Customers with HSK-A63 machining centres wear out and break M8 taps in steel, because spindle and feed never stay quite in step. I want a quick-change tapping holder, sold with an M8 tap in it, that gives at least 0.4 mm along its axis each way and comes back to the middle by itself. The operator should be able to swap a dull tap, or go over to another tap size, by hand at the machine, with no key and no push over 40 N. The shank has to follow ISO 12164-1, tool changer features included. The tap is a bought one with an oil hole: 74 mm long, 6.2 mm shank to JIS B 4430, square 5 mm across and 8 mm long.

M8 in steel takes about 8 N m at up to 1,200 rpm. We'll add sizes up to M16 later, so the holder's drive must carry 60 N m both ways. It also has to take 300 N along the axis either way, and a pull that hard with the coolant on shouldn't use up all the give. Coolant comes through the spindle at 20 bar and must reach the tap without washing out the grease. People tap close to walls, so stay under 40 mm across ahead of the flange, with the tap's point no more than 200 mm from the flange face. Keep the lot under 1.5 kg for the magazine.

Plan on 2,000 a year, priced in the middle of the market. We're a toolholder shop, good at turning and grinding, but we have no machine for grinding splines, and one fitter puts these together by hand at a bench.

The designer's answer:

**What the tap and the spindle ask**

The spindle end is settled by ISO 12164-1: taper, flange, gripper groove, drive slots and clamping room. The freedom lies ahead of the flange. There the chuck must pass torque through a joint that slides, centre that joint, carry coolant across it, and let go of the tap by hand. The worst cases are 60 N m for a later M16, 300 N along the axis, and 20 bar.

**Two changes by hand, so two joints**

A clamping nut round a slit collet would hold the tap in less length, but it needs a spanner. One keyless grip for every shank up to M16 would need a very wide range. I therefore split the job. Each tap size gets its own collet, which plugs into the chuck, and the tap has its own quick release in the collet's nose. The price is length: the collet and its release bush stand 44.4 mm ahead of the seat. The tap's point still comes 174 mm from the flange face.

**Sliding under torque**

A socket with a 21 mm shank slides in the body and takes the collet. A sliding spline at the same radius would see 60,000 / 10.5 = 5,700 N. At a friction of 0.1 that is 570 N of drag, so the float would stick, and we cannot grind splines anyway.

Balls roll instead. Nine 4 mm balls, in three rows of three, run in 4.2 mm tracks in body and socket. Each carries 60,000 / (9 x 10.5) = 635 N round the axis, for which I estimate 3.7 GPa of contact pressure and, for all nine together, 40 N of drag. A single row of three would carry three times the load per ball and reach about 5.3 GPa, since pressure goes with the cube root of load. That would dent hardened tracks. A soft O-ring at each end of the rows keeps the balls in mid-track.

Guiding is separate from driving. The shank is ground to its own body's honed bore with 0.006 mm of play.

**Half a millimetre, with a centre**

Two polyurethane rings sit on either side of a web in the socket, around a fixed stem. Each is 12.3 mm outside, 9.1 mm inside and 6.5 mm long, so its area is 53.8 mm². With an effective modulus of 44 MPa, the pair gives 2 x 44 x 53.8 / 6.5 = 730 N/mm, or 365 N at 0.5 mm.

The rear ring is squeezed 0.7 mm and the front one 0.8 mm. Both are still loaded at either stop, so there is no dead zone. The front ring's extra squeeze works against the sleeve spring, which pushes the socket outward. The float ends on steel: the socket's back meets the bore's floor, or its inner shoulder meets the stem's flange.

**Keeping 20 bar out of the float**

If the coolant filled the bore behind the socket, it would push with 2 MPa x 346 mm² = 690 N and hold the float against its stop. So the stem is a hollow screw fixed in the body. It leads the coolant through the socket and ends in a 4 mm nozzle inside the collet. The seal slides on that nozzle, and the pressure acts over 12.6 mm², which makes 25 N. Balls and elastic rings stay outside the coolant path. The screw's 2.5 mm bore is wider than the tap's 1.5 mm oil hole, so the chuck does not throttle the flow.

**A collet lock without end play**

Three 6.5 mm balls in the socket's head drop 1.4 mm into a groove in the collet's plug, and a sliding sleeve holds them there. A plain cylindrical land in the sleeve would lock too, but would leave at least the balls' 0.1 mm of hole clearance as end play. A 4 degree cone wedges them against the groove's rear flank instead and draws the collet onto its seat. It stays put at friction above tan 4° = 0.07.

Pushing the sleeve back 4 mm brings a relief groove over the balls. Two lugs carry the torque. At 60 N m each takes 2,800 N on about 2.4 x 3.5 mm of flat flank, or 330 MPa, which case-hardened steel bears.

**Holding the tap**

The square turns the tap and the shoulder at its foot takes the thrust. Three 4.5 mm balls in a spring-loaded bush wedge the shank in an 8 degree cone, and a pull tightens them. Pressing the bush 1 mm frees the tap. A set screw would hold harder, but it needs a key.

**Making 2,000 a year**

- **Body:** forged in 16MnCr5, then turned, drilled, milled, carburised and ground. Cut from 65 mm bar, it would leave over a kilogram of chips. The ball tracks are drilled before the bore is opened, so the drill cuts in full metal.
- **Socket, sleeve, collet and bush:** the same steel, turned, carburised and ground at their fits. Grooves at the ground shoulders of socket and bush let the wheel run out.
- **Retainer:** the hollow screw, turned from 42CrMo4 and nickel plated.
- **Coolant pipe and nut:** turned from 303 stainless steel.
- **Seal bush:** turned from brass and pressed into the collet afterwards, because the broach for the square must pass through the plug.
- **Elastic rings:** compression moulded, one shape for both places.
- **Springs and wire rings:** coiled from spring steel.
- **Bought:** balls, O-rings and the tap.

**One fitter, one bench**

The front elastic ring, socket, rear ring and stem O-ring go onto the retainer. Ball buffers and greased drive balls follow. The set slides into the body, and the retainer is tightened through the socket's open cup. Next come the lock balls, spring, sleeve and stop ring, then the pipe with its O-rings and nut. The collet is built up on its own: seal bush, seals, then the loaded release bush, which snaps in on its wire ring. Collet and tap go in last. Whether one fitter can build 2,000 a year this way isn't shown: a trial build has to be timed.

**Check against the brief**

- **Spindle and tap fit:** met, to the standard's sizes and the tap's: a 48.01 mm taper and a 63 mm flange with its vee, slots and notch, and a 6.21 mm bore and 5.1 mm square for the tap.
- **Give of 0.4 mm each way, self-centring:** met, with 0.5 mm to steel stops. Coolant at 20 bar shifts the middle by 25 / 730 = 0.03 mm.
- **Pull of 300 N with coolant on:** 325 / 730 = 0.45 mm, just short of the stop. To be tested, as it rests on the rubber's modulus.
- **8 N m at the M8 tap:** to be tested at the square, where each face takes 8,000 / (4 x 1.83) = 1,100 N near its edge.
- **60 N m both ways:** to be tested at the drive balls. The M16 collet is still to be designed.
- **300 N along the axis:** a push is met, as the tap's shoulder bears on about 5 mm² at 300 / 5 = 60 MPa, which is little for hardened steel, but a pull is missed at the tap. Each grip ball then presses with 100 / tan 4° = 1,430 N, which marks shank and cone. I estimate that the tap draws out about 1.1 mm. Coolant at 20 bar adds up to 2 MPa x 30 mm² = 60 N to the pull on the tap. This is the price of a small keyless grip. Before release, the tap's shank needs a ground groove for the grip balls to drop into, and a grip to suit that has held 300 N with the coolant on. Every spare tap will need the groove too. The model doesn't have these changes yet: it still shows the shank without the groove, and the present grip.
- **Coolant at 20 bar:** the O-rings are squeezed 17.5 to 20%. Leakage is to be tested.
- **Hand force under 40 N:** estimated at 24 to 30 N for the sleeve and 5 N for the bush. To be tested.
- **Under 40 mm across:** met, 36 mm at the sleeve.
- **Point within 200 mm:** met, 174 mm.
- **Under 1.5 kg:** met, about 1.2 kg.
- **1,200 rpm:** to be tested for runout. I leave the chuck unbalanced at this speed.
- **Mid-market price:** not costed. Parts, bought-in work and bench time have to be added up first.

Other points remain. Socket and body stay a matched pair. Their hardened ball tracks still need grinding, which may have to be bought in. That is open until we find a shop to grind them, or change the tracks to do without. The socket's guide has no wiper under the sleeve, so splashed coolant can reach the grease. A wiper between sleeve and neck must be added before release. There is no coolant bypass, so a solid tap needs coolant from outside.

design.py (build123d, millimetres) builds the pieces and their assembly, and ends with product, the parts list, where each made piece names the folder of its shop programs. Its other words: bodies: what moves as one, the first standing still; joins: how the copies of a body hold; joints: a tree, each at 0 in the pose drawn; after: joints that move first; holds_by: the pair that keeps a setting, or hand, or load; flexible: thin and springy; stops: copies that meet at the end of a range; springs: their two ends; order: each copy with the way it comes from, and how far; show: about six seconds of the product at work; stands: false if it is held, hung or bolted down; mounted: what a wall, door or bench holds; comes_out: pulls right out; spins: how it spins; part_of: the larger machine; in_place: wound, tied or threaded where it sits; yearly: how many are made in a year; spec: the ratings, loads, sizes and flows of such a product; aside: pushed off its place meanwhile; tolerances: datums, sizes and fits that matter, by piece.

FILE: design.py
"""Quick-change synchronous tapping chuck, HSK-A63, with its collet and an M8 tap."""
from math import cos, radians, sin, sqrt, tan

from build123d import *


# Shank: HSK-A63 to ISO 12164-1. The body's z = 0 is the gauge face, +z toward the spindle.
TAPER_D, TAPER_GAUGE, TAPER_RATIO, TAPER_L, TAPER_END_R = 48.01, 6.3, 9.98, 32, 1.2
ROOT_D, ROOT_W, ROOT_RAMP, ROOT_R = 47.6, 1.9, 0.5, 0.6  # grinding relief at the taper's root
FLANGE_D, FLANGE_L, FLANGE_CHAMFER = 63, 26, 0.7
VEE_Z, VEE_ROOT_D, VEE_ROOT_W, VEE_KNEE_D, VEE_ANGLE = -18, 55, 3.75, 57.8, 60
DOG_W, DOG_DEPTHS, DOG_FLANK, DOG_R, DOG_FLOOR_R = 12.54, (6, 10), 18.11, 2.88, 1
KEY_WIDTHS, KEY_FLOOR, KEY_END = (16, 18), 26.5, -5
ACCESS_D, ACCESS_Z = 7.5, 9
NOTCH_AT, NOTCH_R = 20, 8  # index notch
CHIP_D, CHIP_Z, CHIP_DEPTH = 10, -7, 7.6  # data chip bore
MOUTH_D, HOLLOW_D, HOLLOW_FLOOR = 34, 40, -10  # room for the gripper
CLAMP_Z, CLAMP_ANGLE, HOLLOW_RAMP = 18.13, 30, 5  # clamping shoulder
CLAMP_RISE = (HOLLOW_D - MOUTH_D) / 4 * tan(radians(CLAMP_ANGLE))
FRONT, FACING = 270, 37  # the way the collet's lugs point, and the angle from the dog slots to them

# Neck and barrel
NECK_D, NECK_END, NECK_R = 33.7, -49, 1.5
BARREL_D, BARREL_END, BORE_FLOOR = 28.8, -55.3, -34
SEAT_Z = -80  # the face on which the collet sits
BREAK, FLOOR_R, DRILL_ANGLE = 0.3, 0.5, 118  # broken edges, the corners of milled floors, drill points
RELIEF, RELIEF_W, RELIEF_R = 0.6, 1, 0.6  # wheel run-outs at ground floors and shoulders
PLAY, SLIDE_PLAY = 0.01, 0.05  # of the guides of plug and tap, and under the sleeve
MATCHED_PLAY = 0.006  # each socket is ground to the measured, honed bore of its body

# Coolant pipe: 12 across in an M18x1 nut, as DIN 69895 has it for HSK-A63
PIPE_D, PIPE_BORE, PIPE_TOP, PIPE_COLLAR_D, PIPE_COLLAR_T = 12, 8, 14, 15, 1.5
PIPE_LEAD_D, PIPE_LEAD_L, PIPE_ROOM_D = 10.6, 2, 13
NUT_D, NUT_PITCH, NUT_L, NUT_BORE, NUT_SLOT_W, NUT_SLOT_DEPTH = 18, 1, 10, 12.4, 3, 2
NUT_CHAMFER, NUT_RELIEF_D, NUT_RELIEF_W = 0.7, 18.4, 2
GLAND_D, GLAND_W, PIPE_CORD = 15.3, 2.4, 2
NUT_Z = HOLLOW_FLOOR - NUT_L
PIPE_Z = NUT_Z - 2 * GLAND_W - PIPE_COLLAR_T
PIPE_FLOOR = PIPE_Z - BREAK

# Retainer: a hollow shoulder screw in the body, z = 0 on its shoulder. It leads the coolant through the socket
# to the collet, so that 20 bar bears on the float only over the nozzle's area, with 25 N
STUD_D, STUD_PITCH, STUD_L, STUD_CHAMFER = 6, 0.75, 8, 0.5
STEM_SEAL, STEM_GLAND_D, STEM_GLAND_W = (5, 1), 6.6, 1.4
STEM_D, STEM_L, STEM_BORE, STOP_D, STOP_T, HEX_AF, HEX_L = 9, 18.5, 2.5, 15.5, 2, 8, 3
NOZZLE_D, NOZZLE_L, NOZZLE_TIP_D, NOZZLE_LEAD = 4, 7, 3.2, 1.2
HEX_TOP = -STEM_L - STOP_T
NOZZLE_END = HEX_TOP - HEX_L - NOZZLE_L

# Socket: z = 0 is the seat. Its greased shank floats in the body, and its head carries the lock and the sleeve
FLOAT = 0.5
SEAT_D, SEAT_L, HEAD_D = 25, 0.7, 29
HEAD_L, SOCKET_D = 24, 21
SOCKET_L = BORE_FLOOR - FLOAT - SEAT_Z
CUP_DEPTH, CUP_MOUTH_D, CUP_LEAD = 21.7, 22.4, 1  # the mouth clears the lugs' root radii
SLOT_W, SLOT_DEPTH, SLOT_LEAD = 12.1, 5, 1  # for the lugs

# Float: an elastic ring on each side of the socket's web; the pull ring is squeezed more, against the sleeve spring
ELASTIC_D, ELASTIC_BORE, ELASTIC_L, PUSH_PRELOAD, PULL_PRELOAD = 12.3, 9.1, 6.5, 0.7, 0.8
CHAMBER_D, POCKET_D, WEB_BORE = 16, 13.5, 9.3
STOP_Z = BORE_FLOOR - STEM_L - SEAT_Z
CHAMBER_TOP = STOP_Z + FLOAT
WEB_END = STOP_Z + ELASTIC_L - PULL_PRELOAD
WEB_TOP = BORE_FLOOR - SEAT_Z - ELASTIC_L + PUSH_PRELOAD

# Lock: the sleeve's self-locking cone wedges the balls between the front of their holes and the rear flank
# of the plug's groove, which draws the collet onto the seat
LOCK_BALL, LOCK_Z, LOCK_ANGLES, LOCK_POINT, BALL_PLAY = 6.5, 16, range(0, 360, 120), 7.6, 0.1
LAND_D, LAND_ANGLE, FLANK_ANGLE, LOCK_GROOVE_R = 29.2, 4, 40, 3.5
LOCK_R = LAND_D / 2 - LOCK_BALL / 2 / cos(radians(LAND_ANGLE))
LOCK_HOLE_Z = LOCK_Z + BALL_PLAY / 2
LOCK_GROOVE_Z = LOCK_Z - (LOCK_GROOVE_R - LOCK_BALL / 2) * sin(radians(FLANK_ANGLE))
LOCK_GROOVE_D = 2 * (LOCK_R + (LOCK_GROOVE_R - LOCK_BALL / 2) * cos(radians(FLANK_ANGLE)) - LOCK_GROOVE_R)

# Drive: three rows of greased balls roll between ground tracks in body and socket, and bear on their flanks at 40 to 45 degrees.
# A soft ring at each end keeps the row in mid-track and gives way as it rolls
DRIVE_BALL, DRIVE_Z, DRIVE_ANGLES, TRACK_D, TRACK_PLAY, TRACK_DEPTH = 4, 37, LOCK_ANGLES, 4.2, 0.04, 19.5
DRIVE_R = SOCKET_D / 2
DRIVE_ROWS = (DRIVE_Z - DRIVE_BALL, DRIVE_Z, DRIVE_Z + DRIVE_BALL)
TRACK_OFFSET = (TRACK_D - DRIVE_BALL - TRACK_PLAY) / 2
BUFFER, BUFFER_GROOVE_D, BUFFER_GROOVE_W, BUFFER_SPAN = (18.5, 1), 18.7, 1.1, 12.8
BUFFER_ROWS = (DRIVE_Z - BUFFER_SPAN / 2, DRIVE_Z + BUFFER_SPAN / 2)

# Sleeve: z = 0 is its front face
SLEEVE_D, SLEEVE_L, SLEEVE_Z, SLEEVE_NOSE_D, SLEEVE_NOSE_L = 36, 31, -78.7, 34.6, 3.3
SLEEVE_TRAVEL, TAKE_UP, SKIRT_D = 4, 0.8, 34.2  # back to release, and forward to the stop ring when empty
HOOP_D, HOOP_L = 30.5, 3  # recess over the stop ring
RELEASE_D, RELEASE_Z, LAND_Z, LAND_TOP, SPRING_ROOM_D, RAMP_ANGLE = 32.6, 7.5, 13.8, 16.8, 33.1, 40
LAND_END = SEAT_Z + LOCK_Z - SLEEVE_Z + (LAND_D - HEAD_D) / 2 / tan(radians(LAND_ANGLE))
LAND_MOUTH_D = HEAD_D + 2 * (LAND_END - LAND_Z) * tan(radians(LAND_ANGLE))
RAMP_Z = LAND_Z - (RELEASE_D - LAND_MOUTH_D) / 2 / tan(radians(RAMP_ANGLE))
SKIRT_Z = NECK_END - SLEEVE_TRAVEL - SLEEVE_Z
RING_WIRE, RING_ARC = 1.2, 345
RING_Z = SLEEVE_Z - SEAT_Z + HOOP_L - TAKE_UP - RING_WIRE / 2
SLEEVE_SPRING_D, SLEEVE_SPRING_WIRE = 32.5, 1.6
SLEEVE_SPRING_L = NECK_END - SLEEVE_Z - LAND_TOP

# Tap M8 x 1.25, shank to JIS B 4430: z = 0 is its point
TAP_D, TAP_PITCH, TAP_L, TAP_THREAD_TOP = 8, 1.25, 74, 27
TAP_POINT_D, TAP_POINT_L, TAP_LEAD_L = 6.3, 3.5, 6
SHANK_D, SQUARE, SQUARE_L = 6.2, 5, 8
OIL_HOLE, OUTLET_D, OUTLET_Z, OUTLET_ANGLE = 1.5, 1, 17, 35  # the chuck feeds through the tap, out along its flutes
OUTLET = Pos(0, 0, OUTLET_Z) * Rot(0, -OUTLET_ANGLE, 0)
FLUTE_R, FLUTE_L, FLUTE_RUNOUT_R, FLUTE_ANGLES = 2.3, 24, 42, range(52, 360, 120)
GASH_ANGLE, GASH_DIP, GASH_L = 13, 7, 14

# Collet: z = 0 is the seat
PLUG_D, PLUG_L, PLUG_CHAMFER, PLUG_BORE = 19, 21.5, 0.8, 7.5  # size 1 quick-change plug
LUG_W, LUG_D, LUG_H, HUB_D, LUG_R = 12, 26.6, 4.5, 19.5, 3
STEP_D, STEP_END, STEP_CHAMFER = 31, -16.7, 1.2
COLLAR_D, COLLAR_TOP, COLLAR_END, COLLAR_R = 34, -1.2, -14.6, 0.6
NICK_D, NICK_W, BEAD_D, BEAD_END = 26, 0.5, 27.8, -18.8
NOSE_D, NOSE_END, NOSE_CHAMFER, COVE_R = 20.5, -41, 1, 6
COVE_END = BEAD_END - sqrt(COVE_R**2 - (COVE_R - (BEAD_D - NOSE_D) / 2) ** 2)
SQUARE_Z, SQUARE_DEPTH, SQUARE_HOLE, SQUARE_PILOT = -28, 7.5, 5.1, 5.2
SQUARE_RELIEF_D, SQUARE_RELIEF_W = 7.5, 0.8  # run-out for the broach's corners and the guide's wheel
GUIDE_D, GUIDE_END = SHANK_D + PLAY, -31.8  # bore for the tap's shank, in collet and bush
TAP_SEAL, TAP_SEAL_Z, TAP_GROOVE_D, TAP_GROOVE_W = (6, 1), -30.3, 7.8, 1.3

# Seal bush: pressed into the plug once the square is broached; its ring slides on the nozzle
SEAL_BUSH_D, SEAL_BUSH_L, SEAL_BUSH_BORE, SEAL_BUSH_LEAD, PRESS_FIT = 9, 5.5, 4.4, 0.5, 0.03
COLLET_SEAL, COLLET_GROOVE_D, COLLET_GROOVE_W = (3.8, 1.5), 6.4, 2
SEAL_BUSH_Z = PLUG_L - SEAL_BUSH_L

# Bush: z = 0 is its front face
BUSH_D, BUSH_L, BUSH_FLANGE_D, BUSH_FLANGE_T, BUSH_FLANGE_R, BUSH_TRAVEL = 14.8, 11.5, 18.5, 2.4, 0.5, 1
BUSH_Z = NOSE_END - BUSH_TRAVEL - BUSH_FLANGE_T
GRIP_BALL, GRIP_Z, GRIP_POINT, GRIP_ANGLES, BUSH_PLAY = 4.5, 6, 2.3, range(0, 360, 120), 0.02
CONE_ANGLE, CONE_TOP, CONE_RUNOUT = 8, -37.6, 1  # the self-locking wedge round the grip balls
GRIP_BITE = 0.02  # the wedged balls hold by denting the shank slightly, and are drawn into it
GRIP_R = (SHANK_D + GRIP_BALL) / 2 - GRIP_BITE
CONE_Z = BUSH_Z + GRIP_Z - (GRIP_R + GRIP_BALL / 2 / cos(radians(CONE_ANGLE)) - BUSH_D / 2) / tan(radians(CONE_ANGLE))
CONE_D = BUSH_D + 2 * (CONE_TOP - CONE_Z) * tan(radians(CONE_ANGLE))
BUSH_POCKET_D, BUSH_POCKET_Z, BUSH_SPRING_D, BUSH_SPRING_WIRE = 9, 9.1, 8.5, 0.5
BUSH_SPRING_L = GUIDE_END - BUSH_Z - BUSH_POCKET_Z

# A wire ring on the bush's tail opens into a recess of the collet, and stops the bush when the tap is out. The nose's chamfer
# and a lead-in behind the cone close it going in, and the recess's 45 degree flank at a pull of about 30 N, for cleaning
BUSH_RING_WIRE, BUSH_RING_ARC, BUSH_RING_Z, BUSH_GROOVE_D, BUSH_GROOVE_W = 0.8, 325, 10.25, 13.1, 0.9
NOSE_LEAD, RING_LEAD_ANGLE, RECESS_D, RECESS_Z = 0.6, 30, 15.8, -35.5
RING_LEAD_END = CONE_TOP + CONE_RUNOUT + (CONE_D - BUSH_D) / 2 / tan(radians(RING_LEAD_ANGLE))
RECESS_RAMP = (RECESS_D - BUSH_D) / 2

# Heights over the tap's point
SEAT_H = TAP_L - SQUARE_L - SQUARE_Z
FACE_H = SEAT_H - SEAT_Z


def taper_d(z):
    return TAPER_D - (z - TAPER_GAUGE) / TAPER_RATIO


def vee_half(d):
    return VEE_ROOT_W / 2 + (d - VEE_KNEE_D) / 2 * tan(radians(VEE_ANGLE / 2))


def drill_point(d):
    return d / 2 / tan(radians(DRILL_ANGLE / 2))


def turned(*corners, mode=Mode.ADD):
    """Revolves a half section of corners (diameter, z) or (diameter, z, fillet radius)."""
    with BuildSketch() as section:
        with BuildLine():
            Polyline([(d / 2, z) for d, z, *_ in corners], close=True)
        make_face()
        for d, z, radius in (c for c in corners if len(c) == 3):
            fillet(section.vertices().sort_by_distance((d / 2, z))[0], radius)
    revolve(Plane.XZ * section.sketch, Axis.Z, mode=mode)


def round_groove(root_d, z, r):
    with Locations((0, 0, z)):
        Torus(root_d / 2 + r, r, mode=Mode.SUBTRACT)


def square_groove(root_d, open_d, z, width):
    low, high = z - width / 2, z + width / 2
    turned((open_d, low), (root_d, low), (root_d, high), (open_d, high), mode=Mode.SUBTRACT)


def radial(angle, r, z):
    """The plane that looks outward at this angle, r from the axis; its y is the axis."""
    return Plane(Rot(0, 0, angle) * Pos(r, 0, z) * Plane.YZ.location)


def cross_holes(d, z, angles, floor=0, pointed=False):
    """Radial holes down to r = floor; a drill's point that stops there leaves a lip."""
    with BuildPart() as drill:
        turned((0, 0), (d, drill_point(d) if pointed else 0), (d, FLANGE_D), (0, FLANGE_D))
    with Locations([radial(angle, floor, z) for angle in angles]):
        add(drill.part, mode=Mode.SUBTRACT)


def milled_slot(floor, length, width, rotation=0):
    """Cuts a round-ended slot down to the plane floor."""
    with BuildPart() as cutter:
        with BuildSketch():
            SlotOverall(length, width, rotation=rotation)
        extrude(amount=FLANGE_D)
        fillet(cutter.edges().group_by(Axis.Z)[0], FLOOR_R)
    add(floor * cutter.part, mode=Mode.SUBTRACT)


def make_body():
    knee, rim = vee_half(VEE_KNEE_D), vee_half(FLANGE_D)
    c, gland = FLANGE_CHAMFER, BORE_FLOOR + STEM_GLAND_W
    with BuildPart() as body:
        # taper, flange, neck and barrel
        turned((0, TAPER_L), (taper_d(TAPER_L), TAPER_L, TAPER_END_R), (taper_d(ROOT_W + ROOT_RAMP), ROOT_W + ROOT_RAMP),
               (ROOT_D, ROOT_W), (ROOT_D, 0, ROOT_R),
               (FLANGE_D - 2 * c, 0), (FLANGE_D, -c), (FLANGE_D, c - FLANGE_L), (FLANGE_D - 2 * c, -FLANGE_L),
               (NECK_D, -FLANGE_L, NECK_R), (NECK_D, NECK_END), (BARREL_D, NECK_END, FLOOR_R),
               (BARREL_D, BARREL_END + BREAK), (BARREL_D - 2 * BREAK, BARREL_END), (0, BARREL_END))
        # the gripper's vee
        turned((FLANGE_D, VEE_Z + rim), (VEE_KNEE_D, VEE_Z + knee), (VEE_ROOT_D, VEE_Z + knee),
               (VEE_ROOT_D, VEE_Z - knee), (VEE_KNEE_D, VEE_Z - knee), (FLANGE_D, VEE_Z - rim), mode=Mode.SUBTRACT)
        # clamping room
        turned((0, TAPER_L), (MOUTH_D + 2 * c, TAPER_L), (MOUTH_D, TAPER_L - c), (MOUTH_D, CLAMP_Z + CLAMP_RISE),
               (HOLLOW_D, CLAMP_Z - CLAMP_RISE, TAPER_END_R), (HOLLOW_D, HOLLOW_RAMP), (MOUTH_D, 0),
               (MOUTH_D, HOLLOW_FLOOR, TAPER_END_R), (0, HOLLOW_FLOOR), mode=Mode.SUBTRACT)
        # nut thread and pipe gland
        turned((0, HOLLOW_FLOOR), (NUT_D, HOLLOW_FLOOR), (NUT_D, NUT_Z + NUT_RELIEF_W),
               (NUT_RELIEF_D, NUT_Z + NUT_RELIEF_W), (NUT_RELIEF_D, NUT_Z), (GLAND_D + BREAK, NUT_Z),
               (GLAND_D, NUT_Z - BREAK), (GLAND_D, PIPE_Z), (PIPE_ROOM_D, PIPE_Z), (PIPE_ROOM_D, PIPE_FLOOR),
               (0, PIPE_FLOOR), mode=Mode.SUBTRACT)
        # the retainer's thread and gland, and the socket's guide
        turned((0, PIPE_FLOOR), (STUD_D, PIPE_FLOOR), (STUD_D, gland), (STEM_GLAND_D, gland), (STEM_GLAND_D, BORE_FLOOR + BREAK),
               (STEM_GLAND_D + 2 * BREAK, BORE_FLOOR), (SOCKET_D + RELIEF, BORE_FLOOR),
               (SOCKET_D + RELIEF, BORE_FLOOR - RELIEF_W), (SOCKET_D, BORE_FLOOR - RELIEF_W),
               (SOCKET_D, BARREL_END + BREAK), (SOCKET_D + 2 * BREAK, BARREL_END), (0, BARREL_END), mode=Mode.SUBTRACT)
        # tracks of the drive balls
        with BuildPart(mode=Mode.PRIVATE) as track:
            turned((0, 0), (TRACK_D, 0), (TRACK_D, TRACK_DEPTH), (0, TRACK_DEPTH + drill_point(TRACK_D)))
        with Locations([Rot(0, 0, a + FACING) * Pos(DRIVE_R - TRACK_OFFSET, 0, BARREL_END) for a in DRIVE_ANGLES]):
            add(track.part, mode=Mode.SUBTRACT)
        for angle, depth, width in zip((0, 180), DOG_DEPTHS, KEY_WIDTHS):
            # dog slot, its flanks rounded into the taper
            with BuildPart(mode=Mode.PRIVATE) as dog:
                with BuildSketch(Plane.XY.offset(TAPER_L - depth)) as plan:
                    Rectangle(FLANGE_D / 2, DOG_W, align=(Align.MIN, Align.CENTER))
                    with Locations((DOG_FLANK + DOG_R, 0)):
                        Rectangle(FLANGE_D / 2, MOUTH_D, align=(Align.MIN, Align.CENTER))
                    fillet(plan.vertices().sort_by_distance((DOG_FLANK, 0))[:2], DOG_R)
                extrude(amount=TAPER_L)
                fillet(dog.edges().group_by(Axis.Z)[0], DOG_FLOOR_R)
            add(dog.part, rotation=(0, 0, angle), mode=Mode.SUBTRACT)
            # slot for the tool changer's key
            milled_slot(radial(angle, KEY_FLOOR, -FLANGE_L), 2 * (FLANGE_L + KEY_END), width, 90)
        # index notch
        milled_slot(radial(180, NOTCH_AT, -FLANGE_L) * Pos(-NOTCH_AT - NOTCH_R, 0), 2 * (FLANGE_L + KEY_END), 2 * NOTCH_R, 90)
        cross_holes(ACCESS_D, ACCESS_Z, (0, 180))
        cross_holes(CHIP_D, CHIP_Z, [270], FLANGE_D / 2 - CHIP_DEPTH, pointed=True)
    return body.part


def make_coolant_pipe():
    top, collar = PIPE_TOP - PIPE_Z, GLAND_W + PIPE_COLLAR_T
    with BuildPart() as pipe:
        turned((PIPE_BORE, 0), (PIPE_D - 2 * BREAK, 0), (PIPE_D, BREAK), (PIPE_D, GLAND_W), (PIPE_COLLAR_D, GLAND_W),
               (PIPE_COLLAR_D, collar), (PIPE_D, collar), (PIPE_D, top - PIPE_LEAD_L), (PIPE_LEAD_D, top), (PIPE_BORE, top))
    return pipe.part


def make_pipe_nut():
    with BuildPart() as nut:
        with BuildSketch():
            Circle(NUT_D / 2)
        extrude(amount=NUT_L)
        chamfer(nut.edges().filter_by(GeomType.CIRCLE), NUT_CHAMFER)
        Hole(NUT_BORE / 2)
        with Locations((0, 0, NUT_L)):
            Box(2 * NUT_D, NUT_SLOT_W, 2 * NUT_SLOT_DEPTH, mode=Mode.SUBTRACT)
    return nut.part


def make_socket():
    head, shank = HEAD_D - SLIDE_PLAY, SOCKET_D - MATCHED_PLAY
    with BuildPart() as socket:
        # seat, head and shank
        turned((0, 0), (SEAT_D, 0), (SEAT_D, SEAT_L), (head - 2 * BREAK, SEAT_L), (head, SEAT_L + BREAK),
               (head, HEAD_L - BREAK), (head - 2 * BREAK, HEAD_L), (shank, HEAD_L),
               (shank, SOCKET_L - BREAK), (shank - 2 * BREAK, SOCKET_L), (0, SOCKET_L))
        round_groove(HEAD_D - RING_WIRE, RING_Z, RING_WIRE / 2)
        round_groove(SOCKET_D - RELIEF, HEAD_L + RELIEF_R, RELIEF_R)
        for z in BUFFER_ROWS:
            square_groove(BUFFER_GROOVE_D, HEAD_D, z, BUFFER_GROOVE_W)
        # cup for the plug, chamber for the retainer's head, and the elastic rings' pockets
        turned((0, 0), (CUP_MOUTH_D, 0), (CUP_MOUTH_D, SLOT_DEPTH, FLOOR_R), (PLUG_D + 2 * CUP_LEAD, SLOT_DEPTH),
               (PLUG_D, SLOT_DEPTH + CUP_LEAD), (PLUG_D, CUP_DEPTH - RELIEF_W), (PLUG_D + RELIEF, CUP_DEPTH - RELIEF_W),
               (PLUG_D + RELIEF, CUP_DEPTH), (CHAMBER_D, CUP_DEPTH), (CHAMBER_D, CHAMBER_TOP), (POCKET_D, CHAMBER_TOP),
               (POCKET_D, WEB_END, FLOOR_R), (WEB_BORE, WEB_END), (WEB_BORE, WEB_TOP), (POCKET_D, WEB_TOP, FLOOR_R),
               (POCKET_D, SOCKET_L), (0, SOCKET_L), mode=Mode.SUBTRACT)
        # slots for the lugs, with their lead-in
        milled_slot(Pos(0, 0, SLOT_DEPTH) * Rot(180, 0, 0), 2 * HEAD_D, SLOT_W)
        with BuildSketch(Plane.YZ):
            Trapezoid(SLOT_W + 2 * SLOT_LEAD, 2 * SLOT_LEAD, 45, align=(Align.CENTER, Align.MIN))
        extrude(amount=HEAD_D, both=True, mode=Mode.SUBTRACT)
        cross_holes(LOCK_BALL + BALL_PLAY, LOCK_HOLE_Z, LOCK_ANGLES, LOCK_POINT, pointed=True)
        # tracks of the drive balls
        with BuildPart(mode=Mode.PRIVATE) as track:
            Sphere(DRIVE_BALL / 2)
            Cylinder(TRACK_D / 2, SOCKET_L, align=(Align.CENTER, Align.CENTER, Align.MIN))
        with Locations([Rot(0, 0, a) * Pos(DRIVE_R + TRACK_OFFSET, 0, BUFFER_ROWS[0]) for a in DRIVE_ANGLES]):
            add(track.part, mode=Mode.SUBTRACT)
    return socket.part


def tube(outer, bore, length):
    with BuildPart() as ring:
        with BuildSketch():
            Circle(outer / 2)
            Circle(bore / 2, mode=Mode.SUBTRACT)
        extrude(amount=length)
    return ring.part


def make_elastic_ring():
    return tube(ELASTIC_D, ELASTIC_BORE, ELASTIC_L)


def make_retainer():
    neck, root = STEM_SEAL[0], HEX_TOP - HEX_L
    with BuildPart() as retainer:
        # stud, stem and stop flange
        turned((0, STUD_L), (STUD_D - 2 * STUD_CHAMFER, STUD_L), (STUD_D, STUD_L - STUD_CHAMFER), (STUD_D, STEM_GLAND_W),
               (neck, STEM_GLAND_W), (neck, 0), (STEM_D - BREAK, 0), (STEM_D, -BREAK), (STEM_D, -STEM_L, FLOOR_R),
               (STOP_D, -STEM_L), (STOP_D, HEX_TOP), (0, HEX_TOP))
        with BuildSketch(Plane.XY.offset(HEX_TOP)):
            RegularPolygon(HEX_AF / 2, 6, major_radius=False)
        extrude(amount=-HEX_L)
        # nozzle
        turned((0, root), (NOZZLE_D + 2 * BREAK, root), (NOZZLE_D, root - BREAK), (NOZZLE_D, NOZZLE_END + NOZZLE_LEAD),
               (NOZZLE_TIP_D, NOZZLE_END), (0, NOZZLE_END))
        Hole(STEM_BORE / 2)
    return retainer.part


def make_sleeve():
    with BuildPart() as sleeve:
        turned((0, 0), (SLEEVE_NOSE_D, 0), (SLEEVE_D, SLEEVE_NOSE_L), (SLEEVE_D, SLEEVE_L - BREAK),
               (SLEEVE_D - 2 * BREAK, SLEEVE_L), (0, SLEEVE_L))
        # hoop, guide, spring room and skirt
        turned((0, 0), (HOOP_D, 0), (HOOP_D, HOOP_L), (HEAD_D, HOOP_L), (HEAD_D, LAND_TOP), (SPRING_ROOM_D, LAND_TOP),
               (SPRING_ROOM_D, SKIRT_Z), (SKIRT_D, SKIRT_Z), (SKIRT_D, SLEEVE_L - BREAK), (SKIRT_D + BREAK, SLEEVE_L),
               (0, SLEEVE_L), mode=Mode.SUBTRACT)
        # release groove, the ramp that drives the lock balls in, and the cone that wedges them
        turned((0, RELEASE_Z), (RELEASE_D, RELEASE_Z), (RELEASE_D, RAMP_Z), (LAND_MOUTH_D, LAND_Z), (HEAD_D, LAND_END),
               (0, LAND_END), mode=Mode.SUBTRACT)
    return sleeve.part


def make_sleeve_spring():
    return tube(SLEEVE_SPRING_D, SLEEVE_SPRING_D - 2 * SLEEVE_SPRING_WIRE, SLEEVE_SPRING_L)


def wire_ring(d, wire, arc):
    with BuildPart() as ring:
        with BuildSketch(Plane.XZ):
            with Locations((d / 2, 0)):
                Circle(wire / 2)
        revolve(axis=Axis.Z, revolution_arc=arc)
    return ring.part


def make_stop_ring():
    return wire_ring(HEAD_D, RING_WIRE, RING_ARC)


def make_bush_ring():
    return wire_ring(BUSH_D, BUSH_RING_WIRE, BUSH_RING_ARC)


def make_collet():
    plug, nick = PLUG_D - PLAY, STEP_END - NICK_W
    with BuildPart() as collet:
        # collar
        turned((0, 0), (STEP_D, 0), (STEP_D, COLLAR_TOP), (COLLAR_D, COLLAR_TOP, COLLAR_R), (COLLAR_D, COLLAR_END, COLLAR_R),
               (STEP_D, COLLAR_END), (STEP_D, STEP_END + STEP_CHAMFER), (STEP_D - 2 * STEP_CHAMFER, STEP_END),
               (NICK_D, STEP_END), (NICK_D, nick), (BEAD_D, nick), (BEAD_D, BEAD_END), (0, BEAD_END))
        # coved nose
        with BuildSketch(Plane.XZ):
            with BuildLine():
                cove = RadiusArc((NOSE_D / 2, COVE_END), (BEAD_D / 2, BEAD_END), COVE_R)
                Polyline(cove @ 1, (0, BEAD_END), (0, NOSE_END), (NOSE_D / 2 - NOSE_CHAMFER, NOSE_END),
                         (NOSE_D / 2, NOSE_END + NOSE_CHAMFER), cove @ 0)
            make_face()
        revolve(axis=Axis.Z)
        # lugs
        with BuildSketch() as lugs:
            Circle(LUG_D / 2)
            Rectangle(2 * LUG_D, LUG_W, mode=Mode.INTERSECT)
            Circle(HUB_D / 2)
            fillet(lugs.vertices().sort_by_distance((0, 0))[:4], LUG_R)
        extrude(amount=LUG_H)
        # plug with the lock groove
        turned((0, 0), (plug, 0), (plug, PLUG_L - PLUG_CHAMFER), (plug - 2 * PLUG_CHAMFER, PLUG_L), (0, PLUG_L))
        round_groove(LOCK_GROOVE_D, LOCK_GROOVE_Z, LOCK_GROOVE_R)
        # bush guide with its cone and the ring's recess, shank guide, square and coolant bore
        turned((0, NOSE_END), (BUSH_D + 2 * NOSE_LEAD, NOSE_END), (BUSH_D, NOSE_END + NOSE_LEAD), (BUSH_D, CONE_Z),
               (CONE_D, CONE_TOP), (CONE_D, CONE_TOP + CONE_RUNOUT), (BUSH_D, RING_LEAD_END), (BUSH_D, RECESS_Z),
               (RECESS_D, RECESS_Z + RECESS_RAMP), (RECESS_D, GUIDE_END), (GUIDE_D, GUIDE_END), (GUIDE_D, SQUARE_Z),
               (0, SQUARE_Z), mode=Mode.SUBTRACT)
        square_groove(TAP_GROOVE_D, 0, TAP_SEAL_Z, TAP_GROOVE_W)
        square_groove(SQUARE_RELIEF_D, 0, SQUARE_Z - SQUARE_RELIEF_W / 2, SQUARE_RELIEF_W)
        with BuildSketch(Plane.XY.offset(SQUARE_Z)):
            Rectangle(SQUARE_HOLE, SQUARE_HOLE)
            Circle(SQUARE_PILOT / 2)
        extrude(amount=SQUARE_DEPTH, mode=Mode.SUBTRACT)
        with Locations((0, 0, PLUG_L)):
            CounterBoreHole(PLUG_BORE / 2, SEAL_BUSH_D / 2, SEAL_BUSH_L, PLUG_L - SQUARE_Z - SQUARE_DEPTH)
        square_groove(SEAL_BUSH_D + RELIEF, 0, SEAL_BUSH_Z + RELIEF_W / 2, RELIEF_W)
    return collet.part


def make_seal_bush():
    outer = SEAL_BUSH_D + PRESS_FIT
    with BuildPart() as bush:
        turned((SEAL_BUSH_BORE, 0), (outer - BREAK, 0), (outer, SEAL_BUSH_LEAD), (outer, SEAL_BUSH_L),
               (SEAL_BUSH_BORE + 2 * SEAL_BUSH_LEAD, SEAL_BUSH_L), (SEAL_BUSH_BORE, SEAL_BUSH_L - SEAL_BUSH_LEAD))
        square_groove(COLLET_GROOVE_D, 0, SEAL_BUSH_L / 2, COLLET_GROOVE_W)
    return bush.part


def make_bush():
    outer = BUSH_D - BUSH_PLAY
    with BuildPart() as bush:
        turned((GUIDE_D + 2 * BREAK, 0), (BUSH_FLANGE_D, 0, BUSH_FLANGE_R), (BUSH_FLANGE_D, BUSH_FLANGE_T, BUSH_FLANGE_R),
               (outer, BUSH_FLANGE_T), (outer, BUSH_L), (BUSH_POCKET_D, BUSH_L),
               (BUSH_POCKET_D, BUSH_POCKET_Z), (GUIDE_D, BUSH_POCKET_Z), (GUIDE_D, BREAK))
        square_groove(BUSH_GROOVE_D, BUSH_FLANGE_D, BUSH_RING_Z, BUSH_GROOVE_W)
        round_groove(BUSH_D - RELIEF, BUSH_FLANGE_T + RELIEF_R, RELIEF_R)
        cross_holes(GRIP_BALL + BALL_PLAY, GRIP_Z, GRIP_ANGLES, GRIP_POINT, pointed=True)
    return bush.part


def make_bush_spring():
    return tube(BUSH_SPRING_D, BUSH_SPRING_D - 2 * BUSH_SPRING_WIRE, BUSH_SPRING_L)


def make_tap():
    root, crest = TAP_D / 2 - 0.6 * TAP_PITCH, TAP_D / 2 + TAP_PITCH / 25
    narrow = TAP_PITCH / 12
    wide = narrow + (crest - root) * tan(radians(30))
    with BuildPart() as tap:
        turned((0, 0), (TAP_POINT_D, TAP_POINT_L), (TAP_D, TAP_POINT_L + TAP_LEAD_L), (TAP_D, TAP_THREAD_TOP),
               (SHANK_D, TAP_THREAD_TOP + TAP_PITCH), (SHANK_D, TAP_L - 2 * BREAK), (SHANK_D - 2 * BREAK, TAP_L),
               (OIL_HOLE, TAP_L), (OIL_HOLE, OUTLET_Z - OIL_HOLE), (0, OUTLET_Z - OIL_HOLE))
        with BuildSketch(Plane.XY.offset(TAP_L)):
            Circle(SHANK_D)
            Rectangle(SQUARE, SQUARE, mode=Mode.SUBTRACT)
        extrude(amount=-SQUARE_L, mode=Mode.SUBTRACT)
        # a straight flute that runs out in the shank, the gash of its spiral point, and its coolant outlet
        with BuildPart(mode=Mode.PRIVATE) as flute:
            with BuildLine(Plane.XZ):
                Line((TAP_D / 2, 0), (TAP_D / 2, FLUTE_L))
                CenterArc((TAP_D / 2 + FLUTE_RUNOUT_R, FLUTE_L), FLUTE_RUNOUT_R, 180, -20)
            with BuildSketch():
                with Locations((TAP_D / 2, 0)):
                    Circle(FLUTE_R)
            sweep()
            with Locations(Pos(TAP_D / 2 + BREAK, 0, GASH_L) * Rot(GASH_ANGLE, GASH_DIP, 0)):
                Cylinder(FLUTE_R, 2 * GASH_L, align=(Align.CENTER, Align.CENTER, Align.MAX))
            with Locations(OUTLET):
                Cylinder(OUTLET_D / 2, TAP_D, align=(Align.CENTER, Align.CENTER, Align.MAX))
        with Locations([Rot(0, 0, angle) for angle in FLUTE_ANGLES]):
            add(flute.part, mode=Mode.SUBTRACT)
        # cutting teeth
        with BuildPart(mode=Mode.PRIVATE) as groove:
            with BuildLine():
                Helix(TAP_PITCH, TAP_PITCH, root)
            with BuildSketch(Plane.XZ):
                Polygon((root, -narrow), (crest, -wide), (crest, wide), (root, narrow), align=None)
            sweep(is_frenet=True)
        for turn in range(2, int(TAP_THREAD_TOP / TAP_PITCH) + 1):
            add(Pos(0, 0, turn * TAP_PITCH) * Rot(0, 0, FLUTE_ANGLES[0]) * groove.part, mode=Mode.SUBTRACT)
    return tap.part


def make_ball(d):
    with BuildPart() as ball:
        Sphere(d / 2)
    return ball.part


def make_o_ring(bore, cord):
    with BuildPart() as ring:
        Torus((bore + cord) / 2, cord / 2)
    return ring.part


def on_face(z):
    return Location((0, 0, FACE_H + z), (0, 0, FRONT - FACING))


def on_seat(z, r=0, angle=0):
    return Location((0, 0, SEAT_H + z), (0, 0, FRONT + angle)) * Pos(r, 0, 0)


def outward(angle, length=1):
    return [length * cos(radians(FRONT + angle)), length * sin(radians(FRONT + angle)), 0]


if __name__ == "__main__":
    elastic_ring, pipe_seal, buffer = make_elastic_ring(), make_o_ring(PIPE_D, PIPE_CORD), make_o_ring(*BUFFER)
    drive_ball, lock_ball, grip_ball = make_ball(DRIVE_BALL), make_ball(LOCK_BALL), make_ball(GRIP_BALL)
    assembly = Compound(children=[
        on_face(0) * make_body(),  # Body-1
        on_face(PIPE_Z) * make_coolant_pipe(),  # Coolant pipe-1
        on_face(NUT_Z) * make_pipe_nut(),  # Pipe nut-1
        on_face(PIPE_Z + GLAND_W / 2) * pipe_seal,  # Pipe O-ring-1
        on_face(NUT_Z - GLAND_W / 2) * pipe_seal,  # Pipe O-ring-2
        on_seat(0) * make_socket(),  # Socket-1
        on_seat(STOP_Z - PULL_PRELOAD / 2) * elastic_ring,  # Elastic ring-1
        on_seat(WEB_TOP - PUSH_PRELOAD / 2) * elastic_ring,  # Elastic ring-2
        on_face(BORE_FLOOR) * make_retainer(),  # Retainer-1
        on_face(BORE_FLOOR + STEM_GLAND_W / 2) * make_o_ring(*STEM_SEAL),  # Stem O-ring-1
        *[on_seat(z, DRIVE_R, a) * drive_ball for z in DRIVE_ROWS for a in DRIVE_ANGLES],  # Drive ball
        *[on_seat(z) * buffer for z in BUFFER_ROWS],  # Ball buffer
        *[on_seat(LOCK_Z, LOCK_R, a) * lock_ball for a in LOCK_ANGLES],  # Lock ball
        on_face(SLEEVE_Z) * make_sleeve(),  # Sleeve-1
        on_face(SLEEVE_Z + LAND_TOP) * make_sleeve_spring(),  # Sleeve spring-1
        on_seat(RING_Z) * make_stop_ring(),  # Stop ring-1
        on_seat(0) * make_collet(),  # Collet-1
        on_seat(SEAL_BUSH_Z) * make_seal_bush(),  # Seal bush-1
        on_seat(SEAL_BUSH_Z + SEAL_BUSH_L / 2) * make_o_ring(*COLLET_SEAL),  # Collet seal-1
        on_seat(TAP_SEAL_Z) * make_o_ring(*TAP_SEAL),  # Tap seal-1
        on_seat(BUSH_Z + BUSH_RING_Z) * make_bush_ring(),  # Bush ring-1
        on_seat(BUSH_Z) * make_bush(),  # Bush-1
        on_seat(BUSH_Z + BUSH_POCKET_Z) * make_bush_spring(),  # Bush spring-1
        *[on_seat(BUSH_Z + GRIP_Z, GRIP_R, a) * grip_ball for a in GRIP_ANGLES],  # Grip ball
        on_seat(-SEAT_H) * make_tap(),  # Tap-1
    ])

UP, DOWN = [0, 0, 1], [0, 0, -1]
CASE_STEEL = "case-hardening steel 16MnCr5"
LOCK_LIFT = (PLUG_D + LOCK_BALL) / 2 - LOCK_R
LOCKS, GRIPS = list(enumerate(LOCK_ANGLES, 1)), list(enumerate(GRIP_ANGLES, 1))
DRIVES = list(enumerate([*DRIVE_ANGLES] * len(DRIVE_ROWS), 1))
BUSH_AND_BALLS = ["Bush-1", "Bush ring-1", *[f"Grip ball-{n}" for n, _ in GRIPS]]
UNLOCKED = {f"lock {n}": LOCK_LIFT for n, _ in LOCKS}

product = {
    "name": "HSK-A63 quick-change synchronous tapping chuck",
    "yearly": 2000,
    "stands": False,
    "mounted": ["Body-1"],
    "part_of": "machining centre",
    "pieces": {
        # the neck, the flange's front, the vee and the slots are not ground and stay black
        "Body": {"folder": "body", "material": CASE_STEEL, "finish": "ground steel", "inside": "blackened steel",
                 "threads": [{"male": False, "d": NUT_D, "pitch": NUT_PITCH, "from": [0, 0, HOLLOW_FLOOR],
                              "to": [0, 0, NUT_Z + NUT_RELIEF_W]},
                             {"male": False, "d": STUD_D, "pitch": STUD_PITCH, "from": [0, 0, BORE_FLOOR + STEM_GLAND_W],
                              "to": [0, 0, PIPE_FLOOR]}]},
        "Coolant pipe": {"folder": "coolant_pipe", "material": "stainless steel 303", "finish": "stainless steel"},
        # tightened on its shoulder to 8 N m
        "Pipe nut": {"folder": "pipe_nut", "material": "stainless steel 303", "finish": "stainless steel",
                     "threads": [{"male": True, "d": NUT_D, "pitch": NUT_PITCH, "from": [0, 0, 0], "to": [0, 0, NUT_L]}]},
        # the fits of socket, sleeve, collet and bush are ground after coating and are bare steel
        "Socket": {"folder": "socket", "material": CASE_STEEL, "finish": "ground steel", "inside": "blackened steel"},
        "Elastic ring": {"folder": "elastic_ring", "material": "rubber PU", "finish": "brown rubber"},  # polyether, 95 Shore A
        "Retainer": {"folder": "retainer", "material": "alloy steel 42CrMo4", "finish": "nickel",
                     "threads": [{"male": True, "d": STUD_D, "pitch": STUD_PITCH, "from": [0, 0, STEM_GLAND_W],
                                  "to": [0, 0, STUD_L]}]},
        "Sleeve": {"folder": "sleeve", "material": CASE_STEEL, "finish": "nickel"},
        "Sleeve spring": {"folder": "sleeve_spring", "material": "spring steel", "finish": "steel, oiled"},
        "Stop ring": {"folder": "stop_ring", "material": "spring steel", "finish": "steel, oiled", "flexible": True},
        "Collet": {"folder": "collet", "material": CASE_STEEL, "finish": "nickel"},
        "Seal bush": {"folder": "seal_bush", "material": "brass C360", "finish": "brass"},
        "Bush": {"folder": "bush", "material": CASE_STEEL, "finish": "nickel"},
        "Bush spring": {"folder": "bush_spring", "material": "spring steel", "finish": "steel, oiled"},
        "Bush ring": {"folder": "bush_ring", "material": "spring steel", "finish": "steel, oiled", "flexible": True},
        "Drive ball": {"bought": f"BALL {DRIVE_BALL}"},
        "Lock ball": {"bought": f"BALL {LOCK_BALL}"},
        "Grip ball": {"bought": f"BALL {GRIP_BALL}"},
        "Ball buffer": {"bought": "ORING {}x{}".format(*BUFFER), "material": "rubber NBR"},
        "Pipe O-ring": {"bought": f"ORING {PIPE_D}x{PIPE_CORD}", "material": "rubber FKM"},
        "Stem O-ring": {"bought": "ORING {}x{}".format(*STEM_SEAL), "material": "rubber FKM"},
        "Collet seal": {"bought": "ORING {}x{}".format(*COLLET_SEAL), "material": "rubber FKM"},
        "Tap seal": {"bought": "ORING {}x{}".format(*TAP_SEAL), "material": "rubber NBR"},
        "Tap": {"bought": "spiral point machine tap M8x1.25 with oil hole and side outlets, JIS B 4430 shank, TiCN coated",
                "material": "high-speed steel M2", "finish": "#747a88 steel", "grams": 15},
    },
    "bodies": {
        "body": ["Body-1"],  # the pipe tilts about 1 degree on its O-rings
        "socket": ["Socket-1", "Stop ring-1", "Ball buffer-1", "Ball buffer-2",
                   *[f"Drive ball-{n}" for n, _ in DRIVES]],  # the balls roll, and go half as far
        "sleeve": ["Sleeve-1"],
        "collet": ["Collet-1", "Seal bush-1", "Collet seal-1", "Tap seal-1"],
        "bush": BUSH_AND_BALLS,  # the balls also give 0.1 outward when it is pressed
        "tap": ["Tap-1"],
        **{f"lock ball {n}": [f"Lock ball-{n}"] for n, _ in LOCKS},
    },
    "joins": [["Retainer-1", "Body-1", "glue"],  # removable threadlocker; tightened to 3 N m
              ["Seal bush-1", "Collet-1", "press"],
              ["Bush ring-1", "Bush-1", "snap"]],  # it springs 0.4 into the groove, and stays free to turn there
    # the seal bush's press fit holds and seals it against the coolant
    "tolerances": {"Seal bush": {"features": [{"at": [(SEAL_BUSH_D + PRESS_FIT) / 2, 0, SEAL_BUSH_L / 2], "size": "js7"}]}},
    "joints": [
        {"name": "float", "type": "slide", "on": "body", "moves": "socket", "at": [0, 0, SEAT_H + DRIVE_Z], "axis": UP,
         "range": [-FLOAT, FLOAT]},
        # the sleeve is also free to turn, and with the collet out it goes on to its stop ring
        {"name": "release", "type": "slide", "on": "socket", "moves": "sleeve", "at": [0, 0, SEAT_H + LOCK_Z], "axis": UP,
         "range": [0, SLEEVE_TRAVEL]},
        # the plug cams the balls out and the sleeve's ramp drives them in; they have 0.2 to 0.3 more room at each end
        *[{"name": f"lock {n}", "type": "slide", "on": "socket", "moves": f"lock ball {n}",
           "at": on_seat(LOCK_Z, LOCK_R, a).position, "axis": outward(a), "range": [0, LOCK_LIFT],
           "after": {"release": SLEEVE_TRAVEL}} for n, a in LOCKS],
        {"name": "change collet", "type": "slide", "on": "socket", "moves": "collet", "at": [0, 0, SEAT_H + PLUG_L / 2],
         "axis": DOWN, "range": [0, 30], "comes_out": True, "after": {"release": SLEEVE_TRAVEL, **UNLOCKED},
         "holds_by": ["Lock ball-1", "Collet-1"]},
        # the bush is also free to turn, and with the tap out it springs 0.8 further out, to its ring
        {"name": "press", "type": "slide", "on": "collet", "moves": "bush", "at": [0, 0, SEAT_H + CONE_TOP], "axis": UP,
         "range": [0, BUSH_TRAVEL]},
        {"name": "change tap", "type": "slide", "on": "collet", "moves": "tap", "at": [0, 0, SEAT_H + SQUARE_Z],
         "axis": DOWN, "range": [0, 30], "comes_out": True, "after": {"press": BUSH_TRAVEL},
         "holds_by": ["Grip ball-1", "Tap-1"]},
    ],
    "stops": [
        {"joint": "float", "at": FLOAT, "between": ["Socket-1", "Body-1"]},
        {"joint": "float", "at": -FLOAT, "between": ["Socket-1", "Retainer-1"]},
        {"joint": "release", "at": 0, "between": ["Sleeve-1", "Lock ball-1"]},
        {"joint": "release", "at": SLEEVE_TRAVEL, "between": ["Sleeve-1", "Body-1"]},
        {"joint": "change collet", "at": 0, "between": ["Collet-1", "Socket-1"]},
        {"joint": "press", "at": BUSH_TRAVEL, "between": ["Bush-1", "Collet-1"]},
        {"joint": "change tap", "at": 0, "between": ["Tap-1", "Collet-1"]},
    ],
    "springs": [
        {"copy": "Sleeve spring-1", "from": ["sleeve", [0, 0, FACE_H + SLEEVE_Z + LAND_TOP]],
         "to": ["body", [0, 0, FACE_H + NECK_END]]},
        {"copy": "Bush spring-1", "from": ["bush", [0, 0, SEAT_H + BUSH_Z + BUSH_POCKET_Z]],
         "to": ["collet", [0, 0, SEAT_H + GUIDE_END]]},
        {"copy": "Elastic ring-1", "from": ["body", [0, 0, SEAT_H + STOP_Z]], "to": ["socket", [0, 0, SEAT_H + WEB_END]]},
        {"copy": "Elastic ring-2", "from": ["socket", [0, 0, SEAT_H + WEB_TOP]], "to": ["body", [0, 0, FACE_H + BORE_FLOOR]]},
    ],
    "order": [
        {"put": ["Body-1"]},
        {"group": "socket", "steps": [
            {"put": ["Retainer-1"]},
            {"put": ["Elastic ring-1"], "from": UP, "travel": 30},
            {"put": ["Socket-1"], "from": UP, "travel": 60},
            {"put": ["Elastic ring-2"], "from": UP, "travel": 20},
            {"put": ["Stem O-ring-1"], "from": UP, "travel": 10},
            {"put": ["Ball buffer-1"], "from": UP, "travel": 30},
            {"put": ["Ball buffer-2"], "from": UP, "travel": 20},
            *[{"put": [f"Drive ball-{n}"], "from": outward(a), "travel": 10} for n, a in DRIVES]]},  # set in grease
        {"put": ["@socket"], "from": DOWN, "travel": 35},  # the retainer is turned through the cup
        *[{"put": [f"Lock ball-{n}"], "from": outward(a), "travel": 25} for n, a in LOCKS],
        {"put": ["Sleeve spring-1"], "from": DOWN, "travel": 40},
        {"put": ["Sleeve-1"], "from": DOWN, "travel": 40},
        {"put": ["Stop ring-1"], "in_place": "opened"},  # spread over the nose while the sleeve is held back
        {"group": "pipe", "steps": [
            {"put": ["Coolant pipe-1"]},
            {"put": ["Pipe O-ring-1"], "from": DOWN, "travel": 10},
            {"put": ["Pipe O-ring-2"], "from": UP, "travel": 45}]},
        {"put": ["@pipe"], "from": UP, "travel": 65},
        {"put": ["Pipe nut-1"], "from": UP, "travel": 60},
        {"group": "collet", "steps": [
            {"put": ["Bush-1"]},
            {"put": ["Bush ring-1"], "in_place": "opened"},
            *[{"put": [f"Grip ball-{n}"], "from": outward(a), "travel": 10} for n, a in GRIPS],
            {"put": ["Bush spring-1"], "from": UP, "travel": 10},
            {"group": "sealed collet", "steps": [
                {"put": ["Collet-1"]},
                {"put": ["Seal bush-1"], "from": UP, "travel": 10},
                {"put": ["Collet seal-1"], "from": UP, "travel": 10},
                {"put": ["Tap seal-1"], "from": DOWN, "travel": 20}]},
            {"put": ["@sealed collet"], "from": UP, "travel": 20,
             "aside": {f"Grip ball-{n}": outward(a, (BUSH_D - GRIP_BALL) / 2 - GRIP_R) for n, a in GRIPS}}]},
        {"put": ["@collet"], "from": DOWN, "travel": 30,
         "aside": {"Sleeve-1": [0, 0, SLEEVE_TRAVEL], **{f"Lock ball-{n}": outward(a, LOCK_LIFT) for n, a in LOCKS}}},
        {"put": ["Tap-1"], "from": DOWN, "travel": 30, "aside": dict.fromkeys(BUSH_AND_BALLS, [0, 0, BUSH_TRAVEL])},
    ],
    "spins": {"axis": DOWN, "at": [0, 0, 0]},  # the machine's spindle turns it
    "show": [
        {"move": {"spin": 720, "float": FLOAT}, "seconds": 1.3},
        {"move": {"spin": 0, "float": -FLOAT}, "seconds": 1.3},
        {"move": {"float": 0, "release": SLEEVE_TRAVEL}, "seconds": 0.4},
        {"move": UNLOCKED, "seconds": 0.1},
        {"move": {"change collet": 26}, "seconds": 0.7},
        {"move": {"press": BUSH_TRAVEL}, "seconds": 0.2},
        {"move": {"change tap": 28}, "seconds": 0.6},
        {"move": {"change tap": 0}, "seconds": 0.6},
        {"move": {"press": 0}, "seconds": 0.2},
        {"move": {"change collet": 0}, "seconds": 0.7},
        {"move": dict.fromkeys(UNLOCKED, 0), "seconds": 0.1},
        {"move": {"release": 0}, "seconds": 0.3},
    ],
    "spec": {
        "size": [FLANGE_D, FLANGE_D, FACE_H + TAPER_L],
        "grams": 1200,
        "mates": [["Body-1", "HSK-A63 holder"]],
        # the 60 N m is the tapping torque about the float's axis, which the drive balls carry
        "loads": [{"on": "Collet-1", "newtons": 300, "way": UP}, {"on": "Collet-1", "newtons": 300, "way": DOWN},
                  {"joint": "float", "newton_metres": 60}, {"in": "Coolant pipe-1", "bar": 20}],
        "flows": [{"of": "coolant", "bar": 20, "in": [0, 0, FACE_H + PIPE_TOP - 1], "bore": OUTLET_D,
                   "out": (on_seat(-SEAT_H, 0, FLUTE_ANGLES[0]) * OUTLET * Pos(0, 0, -2 * OUTLET_D)).position}],
    },
}
